**Background**
Hospital porters and nurses spend hours each shift carrying medicines and specimens between pharmacy, laboratory and wards. We need an indoor delivery robot with a closed cabinet that makes these trips alone, sharing corridors and lifts with patients. We plan 200 a year.

**Goals**
- Four separately locked compartments of at least 45 litres each, taking 300 x 200 mm totes (ISO 3394), with loading levels 350 to 950 mm above the floor.
- Payload 100 kg, at most 25 kg in each compartment. Any of them may travel empty.
- At least 0.9 m/s on the level. It climbs and holds on 1:12 ramps when full, and crosses 30 mm lift gaps.
- Eight hours on a charge at an average draw of 140 W.
- Compartments stay within 2 °C of the room.
- Doors open at least 90°. An open door withstands 200 N at its edge.

**Constraints**
- At most 950 mm long, 550 mm wide and 1,450 mm high; at most 135 kg empty. It turns on the spot within a 1,000 mm circle.
- 48 V supply, to suit the charging docks.
- It stops for people on every side; stopping functions reach PL d (ISO 13849-1).
- Without power the compartments stay locked, yet staff with a key can open them, and one person can push the robot away.
- Outside surfaces are wiped with disinfectant. A spill on top must not reach the goods.
- The maker assembles service robots, and has the trade's usual suppliers: machining, sheet metal, welding, castings, extrusions, composites, printed, formed and moulded plastics, rubber, coatings and electronics.

**Design reasoning**

**What the corridor asks**

1. **Load cases.** I size the drive at the limits: 135 kg plus 100 kg. A 1:12 ramp then takes 235 x 9.81 x 0.083 = 191 N, and rolling at 2% adds 46 N. Where a ramp meets the level, the floor midway between castors 606 mm apart lies 303 x 0.083 / 2 = 12.6 mm off their line. The wheels must follow that.

**Two over two, loaded from the side**

2. **Doors on a long side.** On the long side, the rounded corner covers take 112 of the 790 mm. On a 500 mm end the same corners would leave 194 mm a door, less than a tote's 200. So the doors face one side, with openings of 272 x 368 mm. Each liner holds about 50 litres.

3. **Everything heavy below.** Battery and drives fill the chassis up to 243 mm, and computer and router a bay up to 390. The compartment floors come at about 420 and 825 mm.

4. **A folded tub.** The battery is 186 mm high and the deck's underside is at 238. A frame of 40 mm profiles under the battery, 29 mm off the floor, would need 255. A 3 mm S235 pan with welded side plates fits, and carries the deck on its flanges.

**Grip without lifting a castor**

5. **Rockers.** Fixed drive wheels would hang 12.6 mm clear at the foot of a ramp. A plain sprung arm follows the floor, but gives the same grip full or empty. Here each 10 mm S355 arm swings on a 16 mm pin, with the drive wheel 185 mm behind it and a front castor 118 mm ahead. The wheel takes 118/303 = 39% of the pin's load, so payload adds grip. A 140 N spring adds more. The wheels carry an estimated 39% of the empty robot and 33% of the full one. The ramp then needs a friction of (0.083 + 0.02) / 0.33 = 0.31. The arm's ±5° gives the wheel 21 mm against the castors' line.

6. **Wheels at mid-length.** The robot turns about its middle. Its corners sweep 2 x (√(340² + 195²) + 55) = 894 mm, and the front stop button sweeps 901.

**A drive in half the width**

7. **Right-angle reducer.** From arm to centreline there are 138 mm. A motor with brake and encoder is 117 long, which leaves 21 for a straight two-stage reducer. So the reducer turns the corner and the motor lies along the arm.

8. **Torque.** Each wheel needs 237 x 0.085 / 2 = 10.1 N m. A 0.64 N m motor through 25:1 gives 16 before losses; I rate it at 14, with a 30 N m peak. At 3,000 rpm the 170 mm wheel runs at 1.07 m/s. The brakes hold 2 x 0.6 x 25 / 0.085 = 353 N against the ramp's 191.

9. **Own wheel bearings.** Two 6204 bearings carry the wheel, whose middle stands 21 mm outside the outer one's. The reducer's shaft enters a socket with 0.1 mm of play, so it passes torque and no side load.

**Doors that people lean on**

10. **Hidden hinges.** Outside hinges would be hard to wipe. Swan-neck leaves turn on 8 mm pins behind the corner covers, and meet a 10 mm stop pin at 105°. At 200 N, 354.5 mm out, each of two hinges takes 35.5 N m. The stop, 18.3 mm from the hinge pin, sees 1,940 N. Spread over 34.4 mm between lugs whose middles are 40.2 mm apart, this load has a lever of 40.2 / 4 - 34.4 / 8 = 5.75 mm. The pin bends at 1,940 x 5.75 / 96 = 116 MPa; soft 304 yields at 215. The hinge pin takes 2,010 N in the same way, but is thinner: 2,010 x 5.75 / 49 = 236 MPa, too much for soft 304. So it is of cold-drawn 304 that yields at 350 MPa or more. A stop 40 mm out would see less, but would stand in the liner. The 7 x 34.4 mm neck sees 100 N x 375 mm / 281 mm³ = 133 MPa, about 145 with its curve, against 240.

11. **Locks.** Solenoid latches stay locked without power. A key in the far side turns a spindle, whose cam draws both bolts of a row. A knob sunk in the rear skirt frees both brakes by Bowden cables.

**Seeing all round**

12. **Scanners in a slot.** One scanner at the front would leave the rear blind. Two 270° safety scanners at opposite corners look through a 27 mm slot between skirts and cabinet. Safety edges stand 30 mm beyond the covers for docking, when the scanners' fields are short. Drop sensors watch for stairs.

**Shells, liners and leads**

13. **Formed covers.** Moulds for shells over 800 mm high are out of proportion to 200 sets. Vacuum-formed 3 mm ABS needs generous radii and draft, and its openings are routed. Small lenses and bezels need bosses, so they are moulded.

14. **Liners.** Four 0.6 mm stainless boxes slide in from the far side. Silicone seals close the doors, and 8 mm kerbs surround the roof's openings. Two fans and 10 mm of foam keep the computer's heat from the goods.

15. **Power and leads.** The 48 V, 30 Ah lithium iron phosphate pack holds 1,440 Wh. Leads run along the side plates and up the hollow posts. Motor leads leave near the arm's pivot, where they move least.

**Making**
- Chassis, ballast, brackets, trays: laser cut, bent; the chassis is welded, then powder coated.
- Arms: cut from plate, bored, welded. Shafts, housings, hubs: turned.
- Cabinet frame: sawn 25 x 3 mm aluminium tube, TIG welded.
- Hinge leaves: sawn from their own extrusion, then milled.
- Tyres: polyurethane moulded over the hubs.
- Bought: motors, reducers, castors, battery, latches, scanners, switchgear, computers.

**Assembly**
1. Weld and coat the chassis; fit rockers, springs and gearmotors.
2. Fit bearing cartridges, castors, drive, switchgear and boards; tie the harnesses.
3. Build the deck with posts and scanners on the bench; screw it on from below.
4. Add rim, computer tray, cabinet frame, locks and doors.
5. Fit roof and console, slide in the liners, and close the cabinet.
6. Fit wheels and battery; set the springs through the side plates' windows, then fit the skirts and test.

For service, deck and cabinet stay on. The battery slides out to the left, each gearmotor drops through the floor, and the latches draw out on the doors' side.

**Check against the brief**
- Compartments: met, about 50 litres; 300 x 200 totes fit, 400 x 300 do not. Levels 420 and 825 mm: met.
- Payload: each castor is rated for 150 kg. That the frame and the liners' floors carry 25 kg in each compartment isn't shown yet, and needs a calculation. With 25 kg in each front compartment alone, the rear castors stay down to an estimated 3.2 m/s² on the level, and 2.4 down a 1:12 ramp; without the ballast it would be 2.5 and 1.7. A safety stop takes 1.5. To be tested.
- Speed: met, 1.07 m/s. Ramp: torque and holding met; grip to be tested on wet floors.
- Lift gap: a 100 mm castor sinks 2.3 mm; crossing to be tested.
- Eight hours: 1,440 x 0.8 / 140 = 8.2 h with a fifth of the charge kept back. Met with a new battery; to be tested as it ages. Once 3% is lost, the controller lets the robot draw on that fifth, which lasts until about 80% is left; then the battery is changed.
- Compartment temperature: estimated under 1 °C over the room; to be tested.
- Doors: 105°, met. 200 N: shared evenly, it puts 236 MPa in hinge pins that yield at 350 or more. Pushed at a corner, one hinge takes more, and from 350 / 236 / 2 = 74% of the load its pin yields. That share must be worked out before release, and the door tested. Soft pins would begin to yield at about 180 N. The neck lets the edge give about 15 mm. From an estimated 100 N the empty robot itself turns against its brakes.
- Size: 850 over the safety edges, 500 wide, 1,313 high, met. Turning circle 901: met.
- Mass: the budget is 121 kg with the ballast, but the pieces add up to about 132. Both are under 135, which leaves less than 3 kg for the low scanners: too close, on estimates, to call it met. Weigh the first robot, and thin its heaviest sheets, not the ballast, if it is over.
- 48 V: met, with fifteen cells of 3.2 V. Whether the docks give the 54 V for charging, and reach contacts 49 mm up, is still to be asked of the buyer.
- People on every side: missed near the floor. The two scanners' fields together cover all four sides, but only at the slot's height; stopping to be tested. Someone lying on the floor can be below it, so safety scanners must also look out low down, all round; their places, their power and more inputs on the safety controller have to be worked out. The safety edges span only the middle 160 of the 500 mm; unless the short docking fields prove to guard a leg beside them, they must be longer.
- PL d: the scanners, drive and encoders are bought to it; the whole chain is to be validated. The drop sensors aren't, and report only to the motion board, over one bus: the stop at stairs still needs rated sensors, and inputs for them on the safety controller.
- No power: locked, met. The key draws each bolt 8 mm, about 7 with the spindle's play, and 6.5 frees the striker; the other tolerances have yet to be added up against that 0.5 mm. Pushing by one person: to be tested.
- Wiping and spills: to be tested.

Weak spots: a full safety stop down a 1:12 ramp needs a friction of up to (0.153 + 0.083) / 0.31 = 0.76, so ramps call for low speed. There the drive must keep to 0.5 m/s and stop at 0.5 m/s², which needs at most (0.051 + 0.083) / 0.31 = 0.43 and spares the rear castors; how it safely knows a ramp has to be worked out, and until then a sure stop there is missed. The body tips forward about the rocker pins, only 185 mm ahead of the middle; without ballast, a push of an estimated 155 N at 1,200 mm would lift the empty robot's rear castors. So three 20 mm steel plates are welded to the tub's rear wall, low between these castors. They weigh 10.8 kg, with their middle 457 mm behind the pins, and add 10.8 x 9.81 x 457 / 1,115 = 43 N, which makes about 198 N; toppling is to be tested. The ballast adds next to nothing to the drive wheels' load: with 50 kg in the rear compartments alone they carry only (0.39 x 132 + 0.39 x 128 / 488 x 50) / 182 = 31%, the share used for the stops above.

The model that follows still lacks the low scanners, the ramp stop and a rated stop at stairs. All three hold up its release, and so does the open sum for the hinge pins.

design.py (build123d, millimetres) builds the pieces and their assembly, and ends with product, the parts list, where each made piece names the folder of its shop programs. Its other words: bodies: what moves as one, the first standing still; joins: how the copies of a body hold; joints: a tree, each at 0 in the pose drawn; stops: copies that meet at the end of a range; couples: gears, screws, belts and cables; followers: pushed along until they touch; rolls: how it runs on the floor; springs: their two ends; cables: drawn only; order: each copy with the way it comes from, and how far; show: about six seconds of the product at work; along: threaded on before the wire is fixed; bends: pressed aside as the other moves; carries: the load of its use; yearly: how many are made in a year; spec: the ratings, loads, sizes and flows of such a product; drives: what moves each axis; tools: tool points with their payload; harnesses: wires and cables with their ends, holds and runs, cut to length. Part 1 of 6:

FILE: design.py
"""Hospital delivery robot: a four-door cabinet on a chassis with two drive wheels and four castors. On each side a sprung rocker carries the drive wheel and the front castor.
+x is the front; the doors face -y."""
import math
from functools import cache

from build123d import *


SIDES = (-1, 1)
CORNERS = [(sx, sy) for sx in SIDES for sy in SIDES]
UP = (Align.CENTER, Align.CENTER, Align.MIN)
DOWN = (Align.CENTER, Align.CENTER, Align.MAX)

# ---------------------------------------------------------------- sizes of the outside
LENGTH, WIDTH, CORNER_R = 790, 500, 55
WALL = 3  # of all formed covers
SIDE_Y = WIDTH / 2

SKIRT_X, SKIRT_TOP, SKIRT_EDGE_R, SKIRT_FLANGE = 392, 246, 10, 26
SKIRT_SPLIT_X, SKIRT_SEAM = 339, 1
FORM_DRAFT = 3  # of the skirts' top flange and the roof's edge
SKIRT_SIDE_EDGE = [(206, 90), (260, 140)]  # lower edge (x, z), from the middle outward
SKIRT_END_EDGE = [(84, 57), (93, 44), (116, 44), (176, 116), (SIDE_Y, 140)]  # lower edge (y, z)
SIDE_LAMP = [(132, 197), (172, 234)]  # corners (x, z) of the side lens
SONAR_PITCH, SONAR_D, SONAR_SLEEVE_D = 28, 14, 17
SIDE_SONAR_X, SIDE_SONAR_Z, END_SONAR_Y, END_SONAR_Z = 207, 194, 97, 157
STOP_Y, STOP_Z, STOP_DISH = -172, 190, (38, 26, 13)  # dish: mouth radius, floor radius, depth
PANEL_HOLE = 22.5  # IEC 60947-5-1 panel hole
CAMERA_Z, CAMERA_WINDOW = 153, (20, 38)
RESET_Z, RESET_D = 207, 16
SOCKET_Y, SOCKET_Z, SOCKET_D = 28, 96, 24
RELEASE_Z, RELEASE_D, RELEASE_BACK, RELEASE_TRAVEL = 96, 30, 45, 8  # the knob in the rear skirt that frees the brakes
RELEASE_WINDOW = (80, 44)  # the knob lies sunk in it, with room for two fingers

RIM_X, RIM_BOTTOM, RIM_TOP, RIM_DRAFT, RIM_EDGE_R = 391, 273, 394, 1.5, 7
HATCH, HATCH_Z, HATCH_SCREWS = (230, 88, 8), 334, 200  # in the rim's far wall, for computer and router
HATCH_FANS, RIM_VENT_X, RIM_VENT, RIM_VENTS = 100, -188, (120, 8), (7, 16)  # the hatch's two fans draw air over the computer from slots (count, pitch) in the rim's floor
DOOR_X, DOOR_MID_Z, DOOR_H, DOOR_GAP = 339, 812, 413, 3
DOOR_ZS = [DOOR_MID_Z + s * (DOOR_H + DOOR_GAP) / 2 for s in SIDES]
COVER_X, COVER_BOTTOM, COVER_TOP = 342.5, 395, 1228
COVER_TUCK = (4, 10)  # the lower edge turns in by so much, over this height
RECESS_W, RECESS_H, RECESS_R, RECESS_Z, RECESS_DEPTH = 310, 316, 32, 590, 7
KEY_Z, KEY_D = 417, 16
COVER_RIB_ZS, COVER_RIB_X, STIFFENER_T = (DOOR_MID_Z, 1020, 1215), 363, 5  # the harnesses pass behind the ribs
LAMP_Z, LAMP_Y, LAMP_W, LAMP_HALF = 994, 211, 20, 113
LAMP_TIP = (237, 154)  # y, and height from the lamp's middle

ROOF_BOTTOM, ROOF_TOP, ROOF_EDGE_R = 1229, 1240, 6
ON_ROOF, TRIM_FOOT = ROOF_TOP + 0.1, ROOF_TOP + 0.2  # over the bond lines
TRIM_INSET, TRIM_TOP, TRIM_TIP_X, TRIM_LAND = 7, 1284, 222, 1.5
TOP_X, TOP_Y, TOP_R, TOP_Z = 336, 197, 15, 1286  # the console's flat top
LIP_Y, LIP_X, LIP_Z = -241, 150, 1243.5  # its straight front lip
SLOPE = 21  # of the screen
CREST_Z, CREST_X, CREST_Y = 1313, (165, 255), (-50, 60)  # the hump falls away between these
SCREEN_W, SCREEN_H, SCREEN_Y = 212, 128, -149
EYES, EYE_D = [(152, -198), (-268, -205)], 14  # face camera and microphone
TOP_STOP, TOP_WELL = (280, 146), (40, 24, 29)  # well: mouth radius, floor radius, depth
LENS_FLANGE, LAMP_SCREWS, LAMP_BOARD, LAMP_REST = 2, 200, (214, 16), 5
SIDE_LAMP_Z = (SIDE_LAMP[0][1] + SIDE_LAMP[1][1]) / 2
BOSS_H, BOSS_PILOT = 10, 2.3  # moulded bosses for ST2.9 screws
CORNER_BOARD_X, SONAR_SCREWS = 38, 56
ROOF_BEARER_X, ROOF_BEARER = 226, (25, 6)
CONSOLE_BOSSES = [(s * x, y) for s in SIDES for x, y in ((285, -70), (ROOF_BEARER_X, 120))] + [(324, 108), (322, 184)]  # three stand round the stop button
SPEAKER_AT, READER_AT, ROOF_WINDOW = (-280, 135), (-280, 20), (100, 20)  # no straight way leads from this window to the latches
ROOF_OPENING, ROOF_HOLE_R, KERB_W, KERB_H, KERB_DRAFT = (80, 110, 15), 34, 10, 8, 10  # a kerb keeps spills out of each opening in the roof
CONSOLE_RIB_YS = (95, 185)
SPEAKER_HOLES = [(SPEAKER_AT[0] + 9 * i, SPEAKER_AT[1] + 9 * j) for i in (-1, 0, 1) for j in (-1, 0, 1)]

CLEAR = {3: 3.4, 4: 4.5, 5: 5.5, 6: 6.6, 8: 9}  # ISO 273 clearance holes
RIVET_HOLE, INSERT_HOLE, COUNTERSINK = 4.1, 5, 9  # ISO 10642, M4
CLINCH = {3: (4.2, 6.3, 1.5), 4: (5.4, 7.9, 2), 6: (8.7, 11, 4)}  # self-clinching nuts: hole, body, height
CLINCH_HOLE = {d: sizes[0] for d, sizes in CLINCH.items()}
RIVET_NUT_HOLE, RIVET_NUT_HEAD, RIVET_NUT_THREAD = 6.1, 0.5, (-4.2, -8.7)  # M4, reduced head
SETTING_HOLE = 5.5  # lets an M4 screw be set 0.75 each way
WHEEL_D, WHEEL_W, TRACK, TREAD = 170, 36, 450, 14
AXLE_Z = WHEEL_D / 2
CASTOR_X, CASTOR_Y = 303, 166
CASTOR_HEADINGS = (140, 180, 200, 200)
CASTOR_D, CASTOR_W, CASTOR_H, CASTOR_TRAIL = 100, 32, 128, 32
CASTOR_PLATE, CASTOR_HOLES = (100, 85, 3), (80, 60)

PAN_T, PAN_Z, TUB_X, TUB_Y = 3, 29, 214, 165
PAN_TOP, SEAT_Z = PAN_Z + PAN_T, CASTOR_H + PAN_T
SEAT_X, SEAT_Y = 378, 236
ROCKER_WINDOW, ROCKER_SLOT = (245, SEAT_X, CASTOR_PLATE[1] + 6), (140, 24, 64)  # in the front seat: from x, to x, width; in the front wall: y, width, down to z
NOSE_WEB_Y = 62
BALLAST, BALLAST_PLATES, BALLAST_BITE = (126, 240, 20), 3, 88  # between the rear castors, whose wheels swing within 83 of their pivots
TONGUE_X, TONGUE_Y, TONGUE_Z = 375, 80, 26
HUB_NOTCH, HUB_TIE = (48, 137), (75, 190)  # in a side plate: half length, height; the floor runs on under it: half length, out to y
BELLY_SLOT, BELLY_STEM = (76, 320), (168, 100)  # a gearmotor leaves through this T in the floor: its bar's width and length; its stem's end and width
BELLY_PLATE, BELLY_SCREWS = [(-57, 128), (48, 128), (48, 76), (178, 76)], [(-47, 110), (50, 64), (150, 64)]  # one half of each
FLOOR_BAR, FLOOR_PAD_Y, SPANNER_WINDOW = (35, 6), 80, (56, 20)
DECK_Z, DECK_T, DECK_INSET = 238, 5, 14
DECK_TOP = DECK_Z + DECK_T
DECK_FLANGE_X, DECK_SCREW_XS, DECK_SCREW_Y = 240, (-210, -85, 85, 172), 184  # from below, once the side skirts are off
TIE_XS, TIE_ZS = (-240, -190, -100, 0, 100, 190), (174, 194, 214)  # bridges for cable ties in the side plates
TIE_SLOT, TIE_PITCH = (8, 3.4), 9
CABLE_TRAY_Z, CABLE_TRAY, CABLE_TRAY_AT, CABLE_TRAY_BARS = 223, (176, 160), (-144, 20), ((-222, 20), (-70, 28))  # over the battery; its two bars (x, width) reach the side plates
LANES, BUS_LANE = {"supply": 84, "stop": -47, "speed": -27}, (-66, (-90, 40))  # y of each lead on it; x and ys of the bus lead's ties under it
SIDE_GROMMETS, SEAT_GROMMET, WALL_GROMMET, GROMMET_D = [(-282, 160), (232, 194)], (350, -36), (45, 100), 20
BOWDEN_Y, BOWDEN_ZS, BOWDEN_HOLE = -157, (105, 117), 8  # the brake release's cables pass over the rear castor's wheel, through the rear wall and by the battery's far end
FAN_AT, FAN_S, FAN_T, FAN_HOLES = (130, 130), 60, 15, 50
CLIP_T, CLIP_REACH, SIDE_CLIP_X, END_CLIP_Y = 2, 27, 231, 102
SKIRT_BRACKET, SKIRT_HANGER = (3, 32, 36, CLIP_REACH, 14), (CLIP_T, 22, 28, 30, 9)  # thickness, width, leg, reach to the screw, and beyond it
SIDE_HANGER_X, END_HANGER_Y = 197, 72  # each skirt is screwed at two heights: by brackets under the seats, and by hangers under the deck
SKIRT_BLOCK, SKIRT_BLOCK_HOLE, SKIRT_BLOCK_AT = (62, 25, SKIRT_X - WALL - TONGUE_X), -10, (71, 73)  # backs an end skirt where feet hit it; its screw's y and z
SKIRT_STOP, SKIRT_STOP_INSET, SKIRT_STOP_AT = (30, 20), 3.8, (235, 140)  # tabs that back the skirts' upper edges
DROP_AT, DROP_TILT, DROP_REACH, DROP_FOOT_XS = (305, 224), 18, 42, (-28, -19)  # each beam passes under the skirt and meets the floor 460 ahead of a castor's wheel, outside its track
DROP_SENSOR, DROP_SCREWS = (26, 18, 12), 11
BUMPER_Z, BUMPER_SCREWS, BUMPER_DEPTH = 33, 130, 50  # the edges give 30 before the covers touch, and 19 before the stop button bottoms; a stop from the docking speed takes 14
CONTACT_Z, CONTACT_Y, CONTACT = 49, 37, (50, 8, 6)
BLOCK, BLOCK_GROOVE, BLOCK_SCREWS, SLEEVE_HOLE = (164, 14, 12), 2, 144, 6.1
CAMERA_X, CAMERA_SCREWS, CAMERA_FOOT = 364, 18, (350, 14)
SCANNER_AT, SCANNER_S, SCANNER_H, SCANNER_HEAD = (333, 191), 80, 55, (52, 32)
SCANNER_Z, SCANNER_EAR, SCANNER_SCREWS = DECK_Z - 1 - SCANNER_H, -SCANNER_S / 2 - 15, 24
BATTERY, BATTERY_X, TRAY_T = (120, 320, 186), -148, 2  # fifteen cells of 20.5 x 100 x 144, five across; it slides out behind the left wheel
BATTERY_Y, BATTERY_Z, BATTERY_TRAY_W = TUB_Y + PAN_T - BATTERY[1] / 2, PAN_TOP + TRAY_T, BATTERY[0] + 1
BATTERY_FOOT, BATTERY_SCREWS, KEEPER = (96, 11, 3), 80, (10, 3)
BATTERY_WINDOW = (PAN_T - TUB_X, 2 * BATTERY_X + TUB_X - PAN_T, 224)  # in the left side plate: from x, to x, up to z
GATE_SCREWS, GATE_AT = (154, 16), (BATTERY_X, 178)  # the shelf slides under the gate's nuts
BATTERY_SCREW_DROP = GATE_SCREWS[1] / 2
DIODES, DIODES_AT, DIODES_SCREWS = (60, 50, 22), (-25, 82), 62
SHELF_Z, SHELF_XS, SHELF_SCREW_XS, SHELF_SCREW_Z = 162, (-24, 88), (-10, 72), 148
SHELF_Y = TUB_Y - 0.5  # it slides between the coated side plates
SERVO_DRIVE, SERVO_DRIVE_X, SERVO_DRIVE_SCREWS = (97, 140, 31), 18, (60, 152)
DIN_X, DIN_L, DIN_SCREWS = -283, 230, 214  # EN 60715 rail, 35 x 7.5
BREAKER_Y, CONTACTOR_YS, SAFETY_Y = 85, (45, 0), -60
STANDOFF_H, BOARD_T, BOARD_MARGIN = 12, 1.6, 5
MOTION_BOARD, MOTION_AT = (112, 130), (278, -55)
POWER_BOARD, POWER_AT = (112, 104), (278, 68)
LOCK_BOARD, LOCK_AT = (130, 90), (0, 900)

# ---------------------------------------------------------------- sizes of a drive module, measured outward from the robot's middle
ARM_L, ARM_SWING, ARM_T, ARM_IN, ARM_BAR = 185, 5, 10, 138, 42  # the wheel rises or falls 21 against the line of the castors
ARM_OUT, PLATFORM_T = ARM_IN + ARM_T, 10
PIVOT_D, BUSH_D, PIVOT_TUBE_D, EARS, EAR_T = 16, 18, 28, (88, 156), 4
BRACKET_Y, BRACKET_XS, BRACKET_BEND_R = sum(EARS) / 2, (47, 205), 7.5
BRACKET_HOLES = (22, 40)  # the body hangs on these four screws, so they stand under the pin and close to the ears
DOWEL_D, DOWEL_L, DOWEL_XS = 5, 10, (80, 192)
BRACKET_Z = PAN_TOP + FLOOR_BAR[1]
# The rockers and their springs (140 N each) give the drive wheels 39 % of the empty robot and 33 % of the full one.
# With 50 kg in the front compartments alone the rear castors stay down to 3.2 m/s2; a safety stop takes 1.5, and the brakes give 1.9
SPRING_X, SPRING_Y, SPRING_D, SPRING_WIRE, SPRING_COILS, SPRING_L, SPRING_FREE = 60, 113, 35, 4, 10.5, 90, 107
SPRING_Z = AXLE_Z + ARM_T / 2
ROD_D, ROD_L, ROD_THREAD, ROD_Z = 12, 165, 40, BRACKET_Z + EAR_T
BUFFER_D, BUFFER_BORE, CAP_T = 22, 13, 5
SPRING_NUT_Z, SPRING_NUT_H = SPRING_Z + SPRING_L + CAP_T, 6
STOP_GAP = (ARM_L - SPRING_X + BUFFER_D / 2) * math.tan(math.radians(ARM_SWING)) + ARM_T / 2 / math.cos(math.radians(ARM_SWING))
BUFFER_L = round(AXLE_Z - STOP_GAP - ROD_Z, 1)
RATIO, GEAR_D, PILOT_D, REDUCER_PCD, GEAR_SHAFT_D, GEAR_SHAFT_L, GEAR_KEY = 25, 60, 40, 52, 14, 35, 5
PILOT_R = PILOT_D / 2 - 0.005  # h6 in the arm's H7
MOTOR_Y, MOTOR_X, MOTOR_PILOT, MOTOR_PCD = 50, 46, 50, 70  # 60 mm servo flange; between the two reducers is room to draw one's shaft out of its arm
STATOR_L, BRAKE_L, ENCODER_L = 65, 32, 20
LEVER_AT, LEVER_L, LEVER_SWING, LEVER_LUG_Z = (0, 26, STATOR_L + 6), 30, 15, 32  # the brake's hand release, in the motor's frame
FLANGE_D, FLANGE_T, HOUSING_PCD, HOUSING_D, HOUSING_END = 88, 8, 74, 60, 215
BEARING_ID, BEARING_OD, BEARING_W, SPACER_L, SOCKET_OD = 20, 47, 14, 5, 28  # 6204
SHOULDER, JOURNAL_D = 178, BEARING_ID + 0.01  # k6
BEARING_YS = (SHOULDER, SHOULDER + BEARING_W + SPACER_L)
CLIP_Y = BEARING_YS[1] + BEARING_W
WEB = (CLIP_Y + SPACER_L, 238)
WHEEL_KEY, WHEEL_KEY_Y, KEYWAY_DEPTHS = (20, 6), WEB[0] + 10.3, (3.5, 2.8)  # DIN 6885
WHEEL_HOLES = (5, 37, 32)  # count, radius, diameter
HUB_RIB, TREAD_KEYS = (79, 25), (10, 75, 4)  # the tread is moulded round a rib (radius, width) and through its holes (count, radius, diameter)

# ---------------------------------------------------------------- sizes inside the cabinet
POST_X, POST_Y, POST_S, POST_WALL, POST_PORT_Z, POST_PORT_D = 180, 120, 50, 2, 322, 35
POST_FLANGE, POST_SCREWS, POST_BORE = (104, 62, 8), 78, 42
RIM_SPACERS, TRAY, TRAY_Z = (210, 240), (236, 420), RIM_BOTTOM + WALL + TRAY_T
RIM_END_SPACERS, RIM_WASHER = (580, 280), (18, 6.4, 1.6)  # these stand in the scanners' blind sectors too
COMPUTER, COMPUTER_AT, COMPUTER_SCREWS = (110, 170, 52), (-5, 0), (80, 184)
ROUTER, ROUTER_AT, ROUTER_SCREWS = (90, 60, 26), (-10, 160), 72
TUBE, TUBE_WALL, FRAME_X, FRAME_YS, FLOOR_T = 25, 3, 345, (-219, 243.5), 4
FRAME_Z, FRAME_TOP = RIM_TOP, ROOF_TOP - WALL
POST_Z = DECK_TOP + POST_FLANGE[2]
POST_L = FRAME_Z - FLOOR_T - POST_FLANGE[2] - POST_Z
UPRIGHT_X = FRAME_X - TUBE / 2
RAIL_YS = (FRAME_YS[0] + TUBE / 2, FRAME_YS[1] - TUBE / 2)
UPRIGHT_YS = (RAIL_YS[0] + TUBE, RAIL_YS[1] - TUBE)
FRAME_MID_Y = sum(FRAME_YS) / 2
RAIL_ZS, TOP_RAIL_Z, TOP_RAIL_DROP = (FRAME_Z + TUBE / 2, DOOR_MID_Z), FRAME_TOP - TUBE / 2, 5
ROW_ZS = (*RAIL_ZS, TOP_RAIL_Z - TOP_RAIL_DROP)
BEARER_L, CROSS_L = RAIL_YS[1] - RAIL_YS[0] - TUBE, UPRIGHT_YS[1] - UPRIGHT_YS[0] - TUBE
MULLION_W, MULLION_T = 22, 15
CARRIER_TAP, CARRIER_SCREWS, CARRIER_GROOVE = 10, 32, (8, 6)  # each striker's edge passes in a groove: width, depth
HEAT_SHIELD = (240, 420, 10)
MULLION_Y = FRAME_YS[0] + TUBE + MULLION_T / 2
LINER_X, LINER_W, LINER_H, LINER_T, LINER_SCREWS = 175, 290, 377, 0.6, 200  # each compartment takes 300 x 200 totes (ISO 3394)
LINER_PLAY = 1.5  # sideways, between upright and lock strip
LINER_D = FRAME_YS[1] + RIVET_NUT_HEAD - FRAME_YS[0]
COVER_SCREWS, COVER_SCREW_Z = 190, 41  # their pitch, and how far they stand from a liner's floor or ceiling
COVER_BOSS_X, COVER_BOSS_HOLE = FRAME_X - TUBE + TUBE_WALL, 17  # a boss passes through a cross tube's outer wall and bears on its inner one
CROSS_ZS = (RAIL_ZS[0] + TUBE / 2 + COVER_SCREW_Z, RAIL_ZS[1] + TUBE / 2 + LINER_H - COVER_SCREW_Z)
FIXING_XS = [s * LINER_X + k * LINER_SCREWS / 2 for s, k in CORNERS]
PANEL_SCREW_XS, ROOF_RIVET_XS = (-325, 0, 325), (-170, 170)
FACE_T, OPENING, GASKET_W, GASKET_H, GASKET_T = 2, (272, 368, 10), 8, 5, 0.8
OPENINGS = [(s * LINER_X, z + (TUBE + LINER_H) / 2) for z in RAIL_ZS for s in SIDES]
BOARD_PLATE_X, BOARD_PLATE_H, BOARD_PLATE_T = 327, 220, 3
DOOR_PAN_XS, DOOR_PAN_Y, DOOR_PAN_H, DOOR_PAN_T = (5, 326), -225, 408, 2
RIB, RIB_WALL, RIB_XS = (20, 40), 2, (10, 323)
RIB_Y = DOOR_PAN_Y - DOOR_PAN_T - RIB[0] / 2
DOOR_SWING, HINGE_AT, HINGE_Z, HINGE_PIN_D, LEAF_W, NECK = 105, (356, -236), 160, 8, 34.4, (25, 32)
LEAF_ARM, LEAF_TAIL, LEAF_SCREW_XS, LUG_T, LUG_R, NOTCH_X = 44, 75, (289, 305), 5, 6.5, 326
LEAF_ELBOW_T, LEAF_RADII = 8, (5, 3, 1)  # the arm's thickness at the neck; radii of the elbow, of its crook and of the tail's root
DOOR_STOP_D, DOOR_STOP_R, DOOR_STOP_LUG_R, DOOR_PIN_L, DOOR_PIN_PLAY = 10, 18.3, 10, 46, 0.06
HINGE_H, HINGE_EYE, DOOR_STOP_EYE = LEAF_W + 0.8 + 2 * LUG_T, HINGE_PIN_D + 0.2, DOOR_STOP_D + 0.2
DOOR_STOP = tuple(Vector(DOOR_STOP_R, (DOOR_STOP_D - DOOR_PIN_PLAY) / 2).rotate(Axis.Z, LEAF_ARM + DOOR_SWING))[:2]  # the pin that the leaf's arm meets
LATCH, LATCH_SCREWS, LATCH_STROKE, EJECTOR_Z, EJECTOR_STROKE = (13, 58, 73), 62, 8, -14, 12
LATCH_OVERTRAVEL = 1.5  # a door can be pushed so far past shut, so that its bolt always drops
LATCH_X, LATCH_Y = (TUBE + LATCH[0]) / 2, FRAME_YS[0] + 1
STRIKER_T, STRIKER_W, STRIKER_SCREW_ZS = 3, 18, (12, 25)
LOCK_STRIP, BARREL_D, BARREL_FLATS, BARREL_L, BARREL_HEAD = (2 * (LINER_X - LINER_PLAY) - LINER_W, 2, 25), 19, 16, 20, (23, 3)
BARREL_Y, SPINDLE_S, SPINDLE_L, SPINDLE_EYE = FRAME_YS[1] + LOCK_STRIP[1], 6, 410, (8.7, 9)  # eye in the mullion: diameter, depth; the spindle's tip bears on its floor
CAM_W, CAM_T, CAM_HUB_D, CAM_GAP, LATCH_TAIL, KEY_TURN = 8, 3, 30, 2.5, 10, 90  # the spindle's end float of 2.3 only widens the gap to the latch cases

# ---------------------------------------------------------------- sockets of the bought units: plug, mouth, way out, row
EAST, WEST, NORTH, SOUTH, ABOVE, BELOW = (1, 0, 0), (-1, 0, 0), (0, 1, 0), (0, -1, 0), (0, 0, 1), (0, 0, -1)
PLUGS = {"XT60": (15.5, 8.2, 8), "XT30": (10.2, 5.2, 6), "RJ45": (13.5, 13, 13), "USB-A": (16, 8, 12), "USB-C": (12, 6.5, 6.5), "JST XH 2": (7.3, 5.7, 5), "JST XH 4": (12.3, 5.7, 5),
         "JST PH 2": (5.8, 4.5, 4.5), "JST PH 3": (7.8, 4.5, 4.5), "JST PH 4": (9.8, 4.5, 4.5), "JST PH 5": (11.8, 4.5, 4.5), "Mini-Fit 2x3": (13.8, 9.6, 9),
         "Micro-Fit 2x2": (6.9, 6.9, 6), "Micro-Fit 2x3": (9.9, 6.9, 6), "Micro-Fit 2x4": (12.9, 6.9, 6), "Micro-Fit 2x5": (15.9, 6.9, 6)}
BATTERY_BAY = (55, 36)  # depth and height of the step that holds the sockets
BATTERY_PORTS = {name: (plug, (x, BATTERY[1] / 2 - BATTERY_BAY[0], z), NORTH, EAST)
                 for name, plug, x, z in (("main", "XT60", -25, 168), ("charge", "XT60", 42, 177), ("auxiliary", "XT30", 20, 163), ("signal", "JST XH 4", 46, 158))}
SERVO_DRIVE_PORTS = {"supply": ("XT60", (-30, 70, 18), NORTH, EAST), "bus": ("JST XH 4", (-30, -70, 18), SOUTH, EAST),
                     "safety": ("Micro-Fit 2x2", (-48.5, LANES["stop"], 18), WEST, NORTH), "speed": ("JST PH 4", (-48.5, LANES["speed"], 18), WEST, NORTH),
                     **{f"motor {s}": ("Mini-Fit 2x3", (48.5, s * (MOTOR_Y + 4), 17), EAST, NORTH) for s in SIDES},
                     **{f"encoder {s}": ("Micro-Fit 2x4", (48.5, s * (MOTOR_Y - 21), 19), EAST, NORTH) for s in SIDES}}
SAFETY_PORTS = {"inputs": ("Micro-Fit 2x5", (31, -6, 48), ABOVE, NORTH), "drive": ("Micro-Fit 2x2", (31, 13, 48), ABOVE, NORTH), "outputs": ("Micro-Fit 2x4", (0, 10, 66), ABOVE, EAST),
                "front": ("Micro-Fit 2x3", (6, -14, 66), ABOVE, EAST), "rear": ("Micro-Fit 2x3", (-31, -13, 48), ABOVE, NORTH),
                "edge": ("JST PH 2", (-31, 2, 48), ABOVE, NORTH), "release": ("JST PH 3", (-31, 14, 48), ABOVE, NORTH), "speed": ("JST PH 4", (31, 26, 48), ABOVE, NORTH)}
DIODES_PORTS = {"battery": ("XT60", (19, -25, 11), SOUTH, EAST), "socket": ("XT30", (30, -16, 12), EAST, NORTH), "dock": ("XT30", (30, 4, 12), EAST, NORTH)}
SOCKET_PORTS, RESET_PORTS = {"back": ("XT30", (0, 0, -26), BELOW, EAST)}, {"back": ("JST XH 2", (0, 0, -26), BELOW, EAST)}
CONTACTOR_PORTS = {"coil": ("JST XH 4", (0, 0, 66), ABOVE, EAST)}
DIN_TERMINAL = (31, 48)  # the main wires enter the shoulders here
COMPUTER_PORTS = {"front": ("RJ45", (55, 68, 26), EAST, NORTH), "rear": ("RJ45", (-55, -68, 26), WEST, NORTH), "camera": ("USB-A", (55, 42, 30), EAST, NORTH),
                  "supply": ("Micro-Fit 2x2", (55, -42, 30), EAST, NORTH), "router": ("RJ45", (-55, 60, 16), WEST, NORTH), "fans": ("JST XH 4", (5, 85, 36), NORTH, EAST)}
ROUTER_PORTS = {"lan": ("RJ45", (-45, 0, 14), WEST, NORTH)}
SCANNER_PORTS = {"lan": ("RJ45", (-14, -SCANNER_S / 2, 30), SOUTH, EAST), "safety": ("Micro-Fit 2x3", (12, -SCANNER_S / 2, 22), SOUTH, EAST)}
CAMERA_PORTS = {"usb": ("USB-C", (12, 8, 9), EAST, NORTH)}
SONAR_PORTS = {"bus": ("JST XH 4", (0, 11, -15), NORTH, EAST)}
DROP_PORTS = {"bus": ("JST XH 4", (-DROP_SENSOR[0] / 2, 0, 7), WEST, NORTH)}
LATCH_PORTS = {"back": ("JST PH 4", (0, LATCH[1], 28), NORTH, ABOVE)}
SCREEN_PORTS = {name: (plug, (x, 50, -13), NORTH, EAST) for name, plug, x in (("microphone", "JST PH 3", -60), ("reader", "JST PH 5", -35), ("speaker", "JST PH 2", -12),
                                                                             ("supply", "JST XH 4", 25), ("camera", "JST PH 4", 60))}
SCREEN_DEPTH, SCREEN_BRACKET_T, VESA = 18, 3, 75
SCREEN_PAD, SCREEN_PADS, SCREEN_PAD_SCREWS = (92, 20, SCREEN_DEPTH - WALL), 252, 64
SCREEN_FLANGE, SCREEN_SEAL_T, SCREEN_SEAL_GAP = (SCREEN_W + 16, SCREEN_H + 16, 8), 2, 1.4

# ---------------------------------------------------------------- the boards' sockets, each with its nets from pin 1 onward
RAIL_NETS, CAN = ["+24V", "+12V", "+5V", "GND"], ["CANH", "CANL"]
SENSOR_BUS, CABINET_BUS, KEY_LOOP = ["+5V", "GND", "SENSE_A", "SENSE_B"], ["+12V", "GND", "CAB_A", "CAB_B"], ["KEY1", "KEY2"]
FRONT_STOP_NETS, TOP_STOP_NETS = ["S11", "S1M", "S21", "S2M"], ["S1M", "S12", "S2M", "S22"]
SAFETY_NETS = ["+24V", "GND", "S11", "S12", "S21", "S22", "RESET", "FRONT_EDGE1", "FRONT_EDGE2", "SAFE"]
SIDE_NETS = [*SENSOR_BUS, "+12V", "LAMP", "+12V", "FAN"]
LATCH_NETS = [["+12V", f"COIL{n}", f"SHUT{n}", "GND"] for n in range(1, 5)]
BOARD_NETS = {
    "Power board": {"J1": ["VBAT", "GND"], "J2": RAIL_NETS},
    "Motion board": {"J1": RAIL_NETS, "J2": SIDE_NETS, "J3": SIDE_NETS, "J4": SAFETY_NETS, "J5": ["+24V", "GND", *CAN, *KEY_LOOP], "J6": ["+24V", "GND", *CAN],
                     "J7": [*CABINET_BUS, *TOP_STOP_NETS, *KEY_LOOP], "J8": [*FRONT_STOP_NETS, "+24V", "RESET"], "J9": ["FRONT_EDGE1", "FRONT_EDGE2"]},
    "Lock board": {"J1": [*CABINET_BUS, *TOP_STOP_NETS, *KEY_LOOP], "J2": KEY_LOOP, "J3": sum(LATCH_NETS, []), "J4": [*CABINET_BUS, *TOP_STOP_NETS], "J5": ["+12V", "LAMP"] * 4},
    "Lamp board": {"J1": ["+12V", "LAMP"]},
}


# ---------------------------------------------------------------- helpers
def mirrored(half):
    """The points of a half outline, after their mirror images."""
    return [(-u, v) for u, v in reversed(half)] + list(half)


def outline(points, mode=Mode.ADD):
    """A polygon in the current sketch, whichever way round its points run."""
    area = sum(a[0] * b[1] - b[0] * a[1] for a, b in zip(points, [*points[1:], points[0]]))
    return Polygon(*(points if area > 0 else points[::-1]), align=None, mode=mode)


def facing(origin, z, x=None):
    """A place whose z axis points along z."""
    return Plane(origin, x_dir=x or ((0, 1, 0) if abs(z[0]) > 0.9 else (1, 0, 0)), z_dir=z).location


def bent(points, t, radius=None):
    """The section of a sheet of thickness t whose middle runs through the points, with this radius inside its bends."""
    radius, path = radius or t, [Vector(*p) for p in points]
    ways = [(b - a).normalized() for a, b in zip(path, path[1:])]
    pairs = list(zip([ways[0], *ways], [*ways, ways[-1]]))
    mitres = [Vector(-(a + b).Y, (a + b).X) * (t / 2 / (1 + a.dot(b))) for a, b in pairs]
    with BuildSketch() as section:
        outline([tuple(p + m * side)[:2] for side in (1, -1) for p, m in list(zip(path, mitres))[::side]])
        for p, m, (a, b) in list(zip(path, mitres, pairs))[1:-1]:
            for side in SIDES:
                fillet(section.vertices().sort_by_distance(p + m * side)[0], radius if side * a.cross(b).Z > 0 else radius + t)
    return section.sketch


def holes(plane, points, d):
    """Round holes on a plane, to be extruded."""
    with BuildSketch(plane) as pattern, Locations(*points):
        Circle(d / 2)
    return pattern.sketch


def grid(x_pitch, y_pitch, at=(0, 0)):
    """The corners of a hole pattern; two holes if one pitch is 0."""
    return sorted({(at[0] + sx * x_pitch / 2, at[1] + sy * y_pitch / 2) for sx, sy in CORNERS})


def ring_of(pcd, start=45):
    return [(pcd / 2 * math.cos(math.radians(a)), pcd / 2 * math.sin(math.radians(a))) for a in range(start, start + 360, 90)]


def board_holes(size, at=(0, 0)):
    return grid(size[0] - 2 * BOARD_MARGIN, size[1] - 2 * BOARD_MARGIN, at)


def turned(profile):
    """The solid of a profile (radius, z) about z."""
    with BuildPart() as body:
        with BuildSketch(Plane.XZ):
            outline(profile)
        revolve(axis=Axis.Z)
    return body.part


def sleeve_profile(outer, bore, start, end, edge=0.4):
    r, b = outer / 2, bore / 2
    return [(b + edge, start), (r - edge, start), (r, start + edge), (r, end - edge), (r - edge, end), (b + edge, end), (b, end - edge), (b, start + edge)]


def sockets(ports):
    """The rooms that the plugs go into, each round its contact carrier."""
    rooms = []
    for plug, at, out, row in ports.values():
        w, h, depth = (size + 0.4 for size in PLUGS[plug])
        room = Solid.make_box(w, h, depth + 1, Plane((-w / 2, -h / 2, -depth))) - Solid.make_box(w / 2, 1, depth - 1, Plane((-w / 4, -0.5, -depth)))
        rooms.append(facing(at, out, row) * room)
    return rooms


def eased(value, start, end):
    u = min(max((value - start) / (end - start), 0), 1)
    return u * u * (3 - 2 * u)


def blended_min(a, b, width):
    return min(a, b) - max(width - abs(a - b), 0) ** 2 / (4 * width)


def dish(sizes, inset):
    """A round hollow below z = 0, grown by inset."""
    mouth, floor, depth = sizes
    flare = (mouth - floor) / depth
    grown = inset * math.hypot(1, flare)
    with BuildPart() as hollow:
        with Locations((0, 0, -depth - inset)):
            Cone(floor + grown - flare * inset, mouth + grown + 2 * flare, depth + inset + 2, align=UP)
        fillet(hollow.edges().sort_by(Axis.Z)[0], 3 + inset)
    return hollow.part


# ---------------------------------------------------------------- chassis covers
@cache
def skirt_body(inset, stop_dish=False):
    with BuildPart() as body:
        with BuildSketch():
            RectangleRounded(2 * (SKIRT_X - inset), WIDTH - 2 * inset, CORNER_R - inset)
        extrude(amount=SKIRT_TOP - inset)
        crown = CORNER_R - 1 - inset
        extrude(body.faces().sort_by(Axis.Z)[-1], amount=crown * math.tan(math.radians(FORM_DRAFT)), taper=90 - FORM_DRAFT)
        fillet(body.edges().filter_by_position(Axis.Z, SKIRT_TOP - inset - 0.01, SKIRT_TOP - inset + 0.01), SKIRT_EDGE_R - inset)
        if stop_dish:
            add(facing((SKIRT_X, STOP_Y, STOP_Z), (1, 0, 0)) * dish(STOP_DISH, inset), mode=Mode.SUBTRACT)
            fillet(body.edges(Select.NEW), 6 - inset)
    return body.part


def skirt_opening():
    with BuildSketch() as opening:
        RectangleRounded(2 * (SKIRT_X - SKIRT_FLANGE), WIDTH - 2 * SKIRT_FLANGE, CORNER_R - SKIRT_FLANGE)
    return opening.sketch


def skirt_shell(stop_dish=False):
    with BuildPart() as shell:
        add(skirt_body(0, stop_dish))
        add(skirt_body(WALL, stop_dish), mode=Mode.SUBTRACT)
        extrude(Pos(0, 0, SKIRT_TOP) * skirt_opening(), amount=2 * WALL, both=True, mode=Mode.SUBTRACT)
    return shell.part


def side_skirt_trim():
    """Outline and openings, in x and z."""
    end = SKIRT_SPLIT_X - SKIRT_SEAM
    with BuildSketch() as trim:
        outline(mirrored([*SKIRT_SIDE_EDGE, (end, SKIRT_SIDE_EDGE[-1][1]), (end, SKIRT_TOP + 10)]))
        fillet(trim.vertices().filter_by(lambda v: abs(v.X) < end - 1), 12)
        add(side_lens_outline(0.3), mode=Mode.SUBTRACT)
        with Locations(*[(s * SIDE_SONAR_X, SIDE_SONAR_Z) for s in SIDES]), GridLocations(SONAR_PITCH, 0, 2, 1):
            Circle(SONAR_SLEEVE_D / 2 + 0.25, mode=Mode.SUBTRACT)
    return trim.sketch


def side_lens_outline(grown=0.0):
    with BuildSketch() as lens:
        outline(mirrored(SIDE_LAMP))
        fillet(lens.vertices(), 3)
        if grown:
            offset(amount=grown)
    return lens.sketch


def make_side_skirt():
    with BuildPart() as cover:
        add(skirt_shell())
        extrude(Plane.XZ * side_skirt_trim(), amount=WIDTH, mode=Mode.INTERSECT)
    return cover.part


def end_skirt_trim(front):
    """Outline and openings, in y and z."""
    with BuildSketch() as trim:
        outline(mirrored([*SKIRT_END_EDGE, (SIDE_Y + 10, SKIRT_END_EDGE[-1][1]), (SIDE_Y + 10, SKIRT_TOP + 10)]))
        fillet(trim.vertices().filter_by(lambda v: abs(v.X) < SIDE_Y - 1), 8)
        with Locations(*[(s * END_SONAR_Y, END_SONAR_Z) for s in SIDES]), GridLocations(SONAR_PITCH, 0, 2, 1):
            Circle(SONAR_SLEEVE_D / 2 + 0.25, mode=Mode.SUBTRACT)
        if front:
            for y, z, d in ((STOP_Y, STOP_Z, PANEL_HOLE), (0, RESET_Z, RESET_D + 0.3), (SOCKET_Y, SOCKET_Z, SOCKET_D + 0.3)):
                with Locations((y, z)):
                    Circle(d / 2, mode=Mode.SUBTRACT)
            with Locations((0, CAMERA_Z)):
                RectangleRounded(*CAMERA_WINDOW, 8, mode=Mode.SUBTRACT)
        else:
            with Locations((0, RELEASE_Z)):
                SlotOverall(*RELEASE_WINDOW, mode=Mode.SUBTRACT)
    return trim.sketch


def end_skirt(front):
    with BuildPart() as cover:
        add(skirt_shell(front))
        extrude(Plane.YZ.offset(SKIRT_SPLIT_X) * end_skirt_trim(front), amount=2 * CORNER_R, mode=Mode.INTERSECT)
    return cover.part


def make_front_skirt():
    return end_skirt(True)


def make_rear_skirt():
    return end_skirt(False)


# ---------------------------------------------------------------- cabinet covers
@cache
def rim_body(inset, top=RIM_TOP):
    lean = math.tan(math.radians(RIM_DRAFT))
    drawn_in = inset + (RIM_TOP - top) * lean
    with BuildPart() as body:
        with BuildSketch(Plane((0, 0, top), x_dir=(1, 0, 0), z_dir=(0, 0, -1))):
            RectangleRounded(2 * (RIM_X - drawn_in), WIDTH - 2 * drawn_in, CORNER_R - drawn_in)
        extrude(amount=top - RIM_BOTTOM - inset, taper=RIM_DRAFT)
        fillet(body.edges().group_by(Axis.Z)[0], RIM_EDGE_R - inset)
    return body.part


COMPUTER_SCREW_PLACES = grid(*COMPUTER_SCREWS, COMPUTER_AT) + grid(0, ROUTER_SCREWS, ROUTER_AT)
RIM_SPACER_PLACES = grid(*RIM_SPACERS) + grid(*RIM_END_SPACERS)


def rim_openings():
    with BuildSketch() as openings:
        with GridLocations(2 * POST_X, 2 * POST_Y, 2, 2):
            RectangleRounded(POST_FLANGE[0] + 4, POST_FLANGE[1] + 4, 8)
        with Locations(*RIM_SPACER_PLACES):
            Circle(CLEAR[6] / 2)
        with Locations(*COMPUTER_SCREW_PLACES):  # room for the tray's nuts
            Circle(CLEAR[8] / 2)
        with Locations((RIM_VENT_X, 0)), GridLocations(RIM_VENTS[1], 0, RIM_VENTS[0], 1):
            SlotOverall(*RIM_VENT, rotation=90)
    return openings.sketch


def hatch_opening():
    with BuildSketch(Plane.XZ.offset(-SIDE_Y)) as opening, Locations((0, HATCH_Z)):
        RectangleRounded(*HATCH)
        offset(amount=1)
    return opening.sketch


def make_cabinet_rim():
    with BuildPart() as rim:
        add(rim_body(0))
        add(rim_body(WALL, RIM_TOP + 1), mode=Mode.SUBTRACT)
        extrude(Pos(0, 0, RIM_BOTTOM) * rim_openings(), amount=2 * WALL, both=True, mode=Mode.SUBTRACT)
        extrude(hatch_opening(), amount=3 * WALL, mode=Mode.SUBTRACT)
    return rim.part


def make_service_hatch():
    with BuildPart() as hatch:
        with BuildSketch():
            RectangleRounded(*HATCH)
            with GridLocations(HATCH_FANS, 9, 2, 5):
                SlotOverall(46, 6, mode=Mode.SUBTRACT)
            with GridLocations(HATCH_FANS, 0, 2, 1), GridLocations(FAN_HOLES, FAN_HOLES, 2, 2):
                Circle(CLEAR[3] / 2, mode=Mode.SUBTRACT)
        extrude(amount=-WALL)
        with GridLocations(HATCH_SCREWS, 0, 2, 1):
            CounterSinkHole(CLEAR[4] / 2, COUNTERSINK / 2, counter_sink_angle=90)
    return hatch.part


def make_hatch_tab():
    """About its nut; its outer half is bonded inside the rim."""
    with BuildPart() as tab:
        with BuildSketch():
            with Locations((16, 0)):
                RectangleRounded(52, 60, 4)
            Circle(CLINCH_HOLE[4] / 2, mode=Mode.SUBTRACT)
        extrude(amount=-CLIP_T)
    return tab.part


@cache
def end_cover_body(inset, beyond=0):
    tuck, rise = COVER_TUCK
    rows = [(COVER_BOTTOM - beyond, tuck * (1 + beyond / rise)), (COVER_BOTTOM + rise, 0), (COVER_TOP + beyond, 0)]
    with BuildPart() as body:
        for z, drawn_in in rows:
            with BuildSketch(Plane.XY.offset(z)):
                RectangleRounded(LENGTH - 2 * (inset + drawn_in), WIDTH - 2 * inset, CORNER_R - inset)
        loft(ruled=True)
        for depth in (-1, RECESS_DEPTH + inset):
            grown = inset * math.sqrt(2) - depth
            with BuildSketch(Plane.YZ.offset(LENGTH / 2 - depth)), Locations((0, RECESS_Z)):
                RectangleRounded(RECESS_W + 2 * grown, RECESS_H + 2 * grown, RECESS_R + grown)
        loft(ruled=True, mode=Mode.SUBTRACT)
        for depth, radius in ((inset, 6 - inset), (RECESS_DEPTH + inset, 3 + inset)):
            fillet(body.edges().filter_by(lambda e: abs(e.center().X + depth - LENGTH / 2) < 0.01 and max(abs(e.center().Y), abs(e.center().Z - RECESS_Z)) < RECESS_H / 2 + 5), radius)
    return body.part


def corner_lens_outline(grown=0.0):
    """About the lamp's middle; its tips point round the corner, toward +u."""
    half, tip_u, tip_v = LAMP_W / 2, LAMP_TIP[0] - LAMP_Y, LAMP_TIP[1]
    upper = [(-half, LAMP_HALF), (tip_u - 4, tip_v), (tip_u + 3, tip_v), (half, LAMP_HALF - 4)]
    with BuildSketch() as lens:
        outline(upper + [(u, -v) for u, v in reversed(upper)])
        fillet(lens.vertices().filter_by(lambda v: abs(v.Y) <= LAMP_HALF), 12)
        fillet(lens.vertices().filter_by(lambda v: abs(v.Y) > tip_v - 1), 2.7)  # blunted for the router
        if grown:
            offset(amount=grown)
    return lens.sketch


def end_cover_openings(front):
    """In y and z."""
    with BuildSketch() as openings:
        for side in SIDES:
            add(Pos(side * LAMP_Y, LAMP_Z) * Rot(0, 0, 90 - 90 * side) * corner_lens_outline(0.4))
        if front:
            with Locations((0, KEY_Z)):
                Circle(KEY_D / 2 + 0.15)
    return openings.sketch


def end_cover(front):
    with BuildPart() as cover:
        add(end_cover_body(0))
        add(end_cover_body(WALL, 1), mode=Mode.SUBTRACT)
        split(bisect_by=Plane.YZ.offset(COVER_X))
        extrude(Plane.YZ * end_cover_openings(front), amount=LENGTH, mode=Mode.SUBTRACT)
    return cover.part


def make_front_cover():
    return end_cover(True)


def make_rear_cover():
    return end_cover(False)


def cover_rib(sunk, half):
    """Cemented across an end cover; its two feet pass a push on to the uprights."""
    back, foot, y = LENGTH / 2 - WALL - sunk, FRAME_X + 0.5, UPRIGHT_YS[1]
    with BuildPart() as rib:
        with BuildSketch() as plate:
            side = [(back, half), (foot + 22, y - 8), (foot + 8, y + 6), (foot, y + 6), (foot, y - 30), (COVER_RIB_X, y - 36)]
            outline(side + [(u, -v) for u, v in reversed(side)])
            fillet(plate.vertices(), 2)
        extrude(amount=STIFFENER_T / 2, both=True)
    return rib.part


def make_cover_rib():
    return cover_rib(0, SIDE_Y - CORNER_R - 5)


def make_recess_rib():
    return cover_rib(RECESS_DEPTH, RECESS_W / 2 - 10)


def make_door_skin():
    with BuildPart() as skin:
        with BuildSketch(Plane.XZ.offset(SIDE_Y)), Locations(((DOOR_X + DOOR_GAP / 2) / 2, 0)):
            RectangleRounded(DOOR_X - DOOR_GAP / 2, DOOR_H, 3)
        extrude(amount=-WALL)
    return skin.part


def make_far_panel():
    with BuildPart() as panel:
        with BuildSketch(), Locations((0, (COVER_BOTTOM + COVER_TOP) / 2)):
            RectangleRounded(2 * COVER_X - 2, COVER_TOP - COVER_BOTTOM, 2)
        extrude(amount=-WALL)
        with Locations(*[(0, z) for z in DOOR_ZS]):
            Hole(BARREL_HEAD[0] / 2 + 1)
        with Locations(*[(x, z) for x in PANEL_SCREW_XS for z in ROW_ZS]):
            CounterSinkHole(CLEAR[4] / 2, COUNTERSINK / 2, counter_sink_angle=90)
    return panel.part


PANEL_PAD = (28, 16, 3)


def make_panel_pad():
    with BuildPart() as pad:
        with BuildSketch():
            RectangleRounded(*PANEL_PAD)
            Circle(CLEAR[4] / 2, mode=Mode.SUBTRACT)
        extrude(amount=SIDE_Y - WALL - RIVET_NUT_HEAD - FRAME_YS[1])
    return pad.part


def insert_boss(length):
    """The profile of an ABS rod that is cemented to a cover, with the hole for an M4 insert at z = 0."""
    return [(2.8, 0), (7.5, 0), (8, 0.5), (8, length), (0, length), (0, 11), (2.5, 11), (2.5, 0.3)]


UPPER_COVER_BOSS, LOWER_COVER_BOSS = (insert_boss(LENGTH / 2 - WALL - sunk - COVER_BOSS_X) for sunk in (0, RECESS_DEPTH))


def make_upper_cover_boss():
    return turned(UPPER_COVER_BOSS)


def make_lower_cover_boss():
    return turned(LOWER_COVER_BOSS)


def skirt_angle(t, width, leg, reach, beyond):
    """Its leg is bonded to a skirt, and its foot is screwed to the chassis."""
    with BuildPart() as angle:
        extrude(Plane.XZ * bent([(-t / 2, leg), (-t / 2, 0), (-reach - beyond, 0)], t), amount=width / 2, both=True)
        extrude(holes(Plane.XY, [(-reach, 0)], CLEAR[4]), amount=t, both=True, mode=Mode.SUBTRACT)
    return angle.part


def make_skirt_bracket():
    return skirt_angle(*SKIRT_BRACKET)


def make_skirt_hanger():
    return skirt_angle(*SKIRT_HANGER)


def insert_block(size, inserts):
    """A length of ABS bar that is cemented to a cover; M4 inserts go in from z = 0."""
    with BuildPart() as block:
        Box(*size, align=DOWN)
        with Locations(*inserts):
            Hole(INSERT_HOLE / 2)
    return block.part


SKIRT_BLOCK_INSERTS, SCREEN_PAD_INSERTS = [(SKIRT_BLOCK_HOLE, 0)], grid(SCREEN_PAD_SCREWS, 0)

def make_skirt_block():
    return insert_block(SKIRT_BLOCK, SKIRT_BLOCK_INSERTS)


# ---------------------------------------------------------------- lenses and bezels
def screw_boss(height):
    """A drafted boss with its tip on z = 0."""
    return turned([(BOSS_PILOT / 2, 0), (2.8, 0), (2.8 + 0.02 * height, height), (BOSS_PILOT / 2 - 0.01 * height, height)])


def board_rest(height):
    """A drafted pin that backs a lamp board at its socket."""
    return turned([(0, 0), (1.2, 0), (1.2 + 0.02 * height, height), (0, height)])


def make_corner_lens():
    """About the axis of the cabinet's corner."""
    inner = CORNER_R - WALL
    with BuildPart() as flange:
        Cylinder(inner, 2 * LAMP_HALF)
        Cylinder(inner - LENS_FLANGE, 2 * LAMP_HALF, mode=Mode.SUBTRACT)
        with BuildSketch(Plane.YZ), Locations((LAMP_Y - SIDE_Y + CORNER_R, 0)):
            RectangleRounded(LAMP_W + 10, 2 * LAMP_HALF - 4, 3)
            RectangleRounded(LAMP_W - 3, LAMP_SCREWS + 12, 3, mode=Mode.SUBTRACT)
        extrude(amount=CORNER_R, mode=Mode.INTERSECT)
    with BuildPart() as lens:
        Cylinder(CORNER_R, 3 * LAMP_HALF)
        Cylinder(inner, 3 * LAMP_HALF, mode=Mode.SUBTRACT)
        extrude(Plane.YZ.offset(CORNER_R - 30) * Pos(LAMP_Y - SIDE_Y + CORNER_R, 0) * corner_lens_outline(0.25), amount=31, taper=0.6, mode=Mode.INTERSECT)
        add(flange.part)
        for y, z in grid(0, LAMP_SCREWS, (LAMP_Y - SIDE_Y + CORNER_R, 0)):
            add(facing((CORNER_BOARD_X, y, z), EAST) * screw_boss(BOSS_H + 2.8))
        add(facing((CORNER_BOARD_X, LAMP_Y - SIDE_Y + CORNER_R + LAMP_REST, 0), EAST) * board_rest(BOSS_H + 1))
    return lens.part


def make_side_lens():
    (low_x, low_z), (high_x, high_z) = SIDE_LAMP
    with BuildPart() as lens:
        extrude(Pos(0, -SIDE_LAMP_Z) * side_lens_outline(), amount=WALL)
        with BuildSketch(Pos(0, -SIDE_LAMP_Z)) as flange:
            outline(mirrored([(low_x + 3, low_z - 6), (high_x + 11, high_z + 2)]))
            outline(mirrored([(low_x - 1, low_z + 1.5), (high_x - 5, high_z - 1.5)]), Mode.SUBTRACT)
            fillet(flange.vertices(), 2)
        extrude(amount=-LENS_FLANGE)
        with Locations((0, 0, -BOSS_H)), GridLocations(LAMP_SCREWS, 0, 2, 1):
            add(screw_boss(BOSS_H))
        add(Pos(0, -LAMP_REST, -BOSS_H) * board_rest(BOSS_H))
    return lens.part


def make_sonar_bezel():
    with BuildPart() as bezel:
        with BuildSketch():
            RectangleRounded(SONAR_SCREWS + 10, 24, 4)
        extrude(amount=-LENS_FLANGE)
        with GridLocations(SONAR_PITCH, 0, 2, 1):
            Cylinder(SONAR_SLEEVE_D / 2, WALL, align=UP)
            Cone(SONAR_D / 2 + 0.2, SONAR_D / 2 + 0.3, WALL, align=UP, mode=Mode.SUBTRACT)
            Cone(SONAR_D / 2 + 0.5, SONAR_D / 2 + 0.2, LENS_FLANGE, align=DOWN, mode=Mode.SUBTRACT)
        with Locations((0, 0, -BOSS_H)), GridLocations(SONAR_SCREWS, 0, 2, 1):
            add(screw_boss(BOSS_H - LENS_FLANGE))
    return bezel.part


# ---------------------------------------------------------------- roof, trims and console
def roof_windows(grown=0):
    w, h, r = ROOF_OPENING
    with BuildSketch() as windows:
        with Locations(TOP_STOP):
            Circle(ROOF_HOLE_R + grown)
        with Locations(ROOF_WINDOW):
            RectangleRounded(w + 2 * grown, h + 2 * grown, r + grown)
    return windows.sketch


@cache
def roof_body(inset, bottom=ROOF_BOTTOM):
    drawn_in = inset + (bottom - ROOF_BOTTOM) * math.tan(math.radians(FORM_DRAFT))
    with BuildPart() as body:
        with BuildSketch(Plane.XY.offset(bottom)):
            RectangleRounded(LENGTH - 2 * drawn_in, WIDTH - 2 * drawn_in, CORNER_R - drawn_in)
        extrude(amount=ROOF_TOP - inset - bottom, taper=FORM_DRAFT)
        fillet(body.edges().group_by(Axis.Z)[-1], ROOF_EDGE_R - inset)
        extrude(Pos(0, 0, ROOF_TOP - inset) * roof_windows(KERB_W - inset * math.tan(math.radians(45 - KERB_DRAFT / 2))), amount=KERB_H, taper=KERB_DRAFT)
        flat = body.faces().filter_by(Plane.XY).group_by(Axis.Z)[1][0]
        fillet([edge for wire in flat.inner_wires() for edge in wire.edges()], 4 + inset)
        fillet(body.edges().group_by(Axis.Z)[-1], 5 - inset)
    return body.part


def roof_openings():
    with BuildSketch() as openings:
        with Locations(*[(x, y) for x in ROOF_RIVET_XS for y in RAIL_YS]):
            Circle(RIVET_HOLE / 2)
        add(roof_windows())
    return openings.sketch


def make_roof():
    with BuildPart() as roof:
        add(roof_body(0))
        add(roof_body(WALL, ROOF_BOTTOM - 1), mode=Mode.SUBTRACT)
        extrude(Pos(0, 0, ROOF_TOP) * roof_openings(), amount=2 * KERB_H, both=True, mode=Mode.SUBTRACT)
    return roof.part


def console_plan(grown=0.0):
    """The flat top, with a tongue that sweeps down between the trims."""
    wing, third = TOP_X - TOP_R, (TOP_X - TOP_R - LIP_X) / 3
    lip, edge = LIP_Y - grown, -TOP_Y - grown
    with BuildSketch() as plan:
        with BuildLine():
            Line((-LIP_X, lip), (LIP_X, lip))
            for s in SIDES:
                Bezier((s * LIP_X, lip), (s * (LIP_X + third), lip), (s * (wing - third), lip), (s * wing, edge))
            Polyline((wing, edge), (wing, 0), (-wing, 0), (-wing, edge))
        make_face()
        RectangleRounded(2 * (TOP_X + grown), 2 * (TOP_Y + grown), TOP_R + grown)
        fillet([plan.vertices().sort_by_distance((s * wing, edge))[0] for s in SIDES], 6 - grown)
    return plan.sketch


def console_height(x, y):
    """The desk slopes up from the lip, lifts toward both wings, and runs into the hump and the flat top."""
    tan = math.tan(math.radians(SLOPE))
    sweep = (max(abs(x) - LIP_X, 0) / (TOP_X - TOP_R - LIP_X)) ** 3
    desk = LIP_Z + (y - LIP_Y) * tan + sweep * (TOP_Z - LIP_Z + (LIP_Y + TOP_Y) * tan)
    hump = (CREST_Z - TOP_Z) * (1 - eased(abs(x), *CREST_X)) * (1 - eased(y, *CREST_Y))
    return blended_min(desk, TOP_Z + hump, 8)


def console_normal(x, y):
    return Vector(console_height(x - 1, y) - console_height(x + 1, y), console_height(x, y - 1) - console_height(x, y + 1), 2).normalized()


def on_console(x, y):
    normal = console_normal(x, y)
    return Plane((x, y, console_height(x, y)), x_dir=Vector(0, 1, 0).cross(normal), z_dir=normal).location


@cache
def console_body(inset):
    sections = []
    for x in range(-340, 341, 20):
        points = [Vector(x, y, console_height(x, y) - inset / console_normal(x, y).Z) for y in range(-250, 216, 15)]
        feet = [Vector(x, p.Y, ROOF_BOTTOM - 20 - inset) for p in (points[-1], points[0])]
        sections.append(Wire([Edge.make_spline(points, parameters=list(range(len(points)))), *Wire.make_polygon([points[-1], *feet, points[0]], close=False).edges()]))
    with BuildPart() as body:
        add(Solid.make_loft(sections))
        add(Pos(*TOP_STOP, TOP_Z) * dish(TOP_WELL, inset), mode=Mode.SUBTRACT)
        fillet(body.edges(Select.NEW), 6 - inset)
    return body.part


def screen_opening():
    with BuildSketch() as openings:
        with Locations((0, SCREEN_Y + 0.6)):
            RectangleRounded(SCREEN_W + 1.6, SCREEN_H * math.cos(math.radians(SLOPE)) + 2.8, 4)
    return openings.sketch


def make_console():
    with BuildPart() as console:
        extrude(Pos(0, 0, ROOF_BOTTOM) * (console_plan() - screen_opening()), amount=100, dir=(0, 0, 1))
        add(console_body(0), mode=Mode.INTERSECT)
        add(console_body(WALL), mode=Mode.SUBTRACT)
        for points, d in (([TOP_STOP], PANEL_HOLE), (SPEAKER_HOLES + CONSOLE_BOSSES, CLEAR[4])):
            extrude(holes(Plane.XY.offset(ROOF_TOP), points, d), amount=100, mode=Mode.SUBTRACT)
        with Locations(*[on_console(*eye) for eye in EYES]):
            Cylinder(EYE_D / 2, 4 * WALL, mode=Mode.SUBTRACT)
        chamfer([console.edges().sort_by_distance((x, y, TOP_Z + 1))[0] for x, y in CONSOLE_BOSSES], (COUNTERSINK - CLEAR[4]) / 2)  # countersinks
    return console.part


@cache
def trim_body(inset, beyond=0):
    """A hipped slope from the roof's edge up to the console."""
    rise = TRIM_TOP - ROOF_TOP
    foot = (LENGTH / 2 - TRIM_INSET, SIDE_Y - TRIM_INSET, CORNER_R - TRIM_INSET)
    runs = [a - b for a, b in zip(foot, (TOP_X, TOP_Y, TOP_R))]
    with BuildPart() as body:
        for z in (ROOF_TOP - beyond, TRIM_TOP + 2 - inset):
            x, y, r = (a - (run * (z - ROOF_TOP) + inset * math.hypot(run, rise)) / rise for a, run in zip(foot, runs))
            with BuildSketch(Plane.XY.offset(z)):
                RectangleRounded(2 * x, 2 * y, r)
        loft(ruled=True)
    return body.part


def trim_plan(end):
    """What is kept of the formed ring, for the front (1) or the rear (-1)."""
    x, y, edge = LENGTH / 2, SIDE_Y, TRIM_INSET + TRIM_LAND
    with BuildSketch() as plan:
        outline([(end * u, v) for u, v in ((0.4, y), (0.4, 0), (TRIM_TIP_X, 0), (TRIM_TIP_X, -y), (x, -y), (x, y))])
        RectangleRounded(LENGTH - 2 * edge, WIDTH - 2 * edge, CORNER_R - edge, mode=Mode.INTERSECT)
        add(console_plan(0.4), mode=Mode.SUBTRACT)
    return plan.sketch


def top_trim(end):
    with BuildPart() as trim:
        add(trim_body(0))
        add(trim_body(WALL, 1), mode=Mode.SUBTRACT)
        extrude(Pos(0, 0, TRIM_FOOT) * trim_plan(end), amount=100, dir=(0, 0, 1), mode=Mode.INTERSECT)
    return trim.part


def make_front_trim():
    return top_trim(1)


def make_rear_trim():
    return top_trim(-1)


CONSOLE_BOSS = insert_boss(TOP_Z - WALL - ON_ROOF)


def make_console_boss():
    return turned(CONSOLE_BOSS)


def make_console_rib():
    """Stands on the roof from bearer to bearer, under the console's flat top."""
    with BuildPart() as rib:
        with BuildSketch():
            RectangleRounded(2 * ROOF_BEARER_X + 8, TOP_Z - WALL - ON_ROOF - 0.2, 2, align=(Align.CENTER, Align.MIN))
        extrude(amount=STIFFENER_T / 2, both=True)
    return rib.part


SCREEN_SEAL_OPENING = (SCREEN_W + 1, SCREEN_H + 1, 4.5)


def make_screen_gasket():
    with BuildPart() as gasket:
        with BuildSketch():
            RectangleRounded(*SCREEN_FLANGE)
            RectangleRounded(*SCREEN_SEAL_OPENING, mode=Mode.SUBTRACT)
        extrude(amount=SCREEN_SEAL_T)
    return gasket.part


def make_screen_pad():
    return insert_block(SCREEN_PAD, SCREEN_PAD_INSERTS)
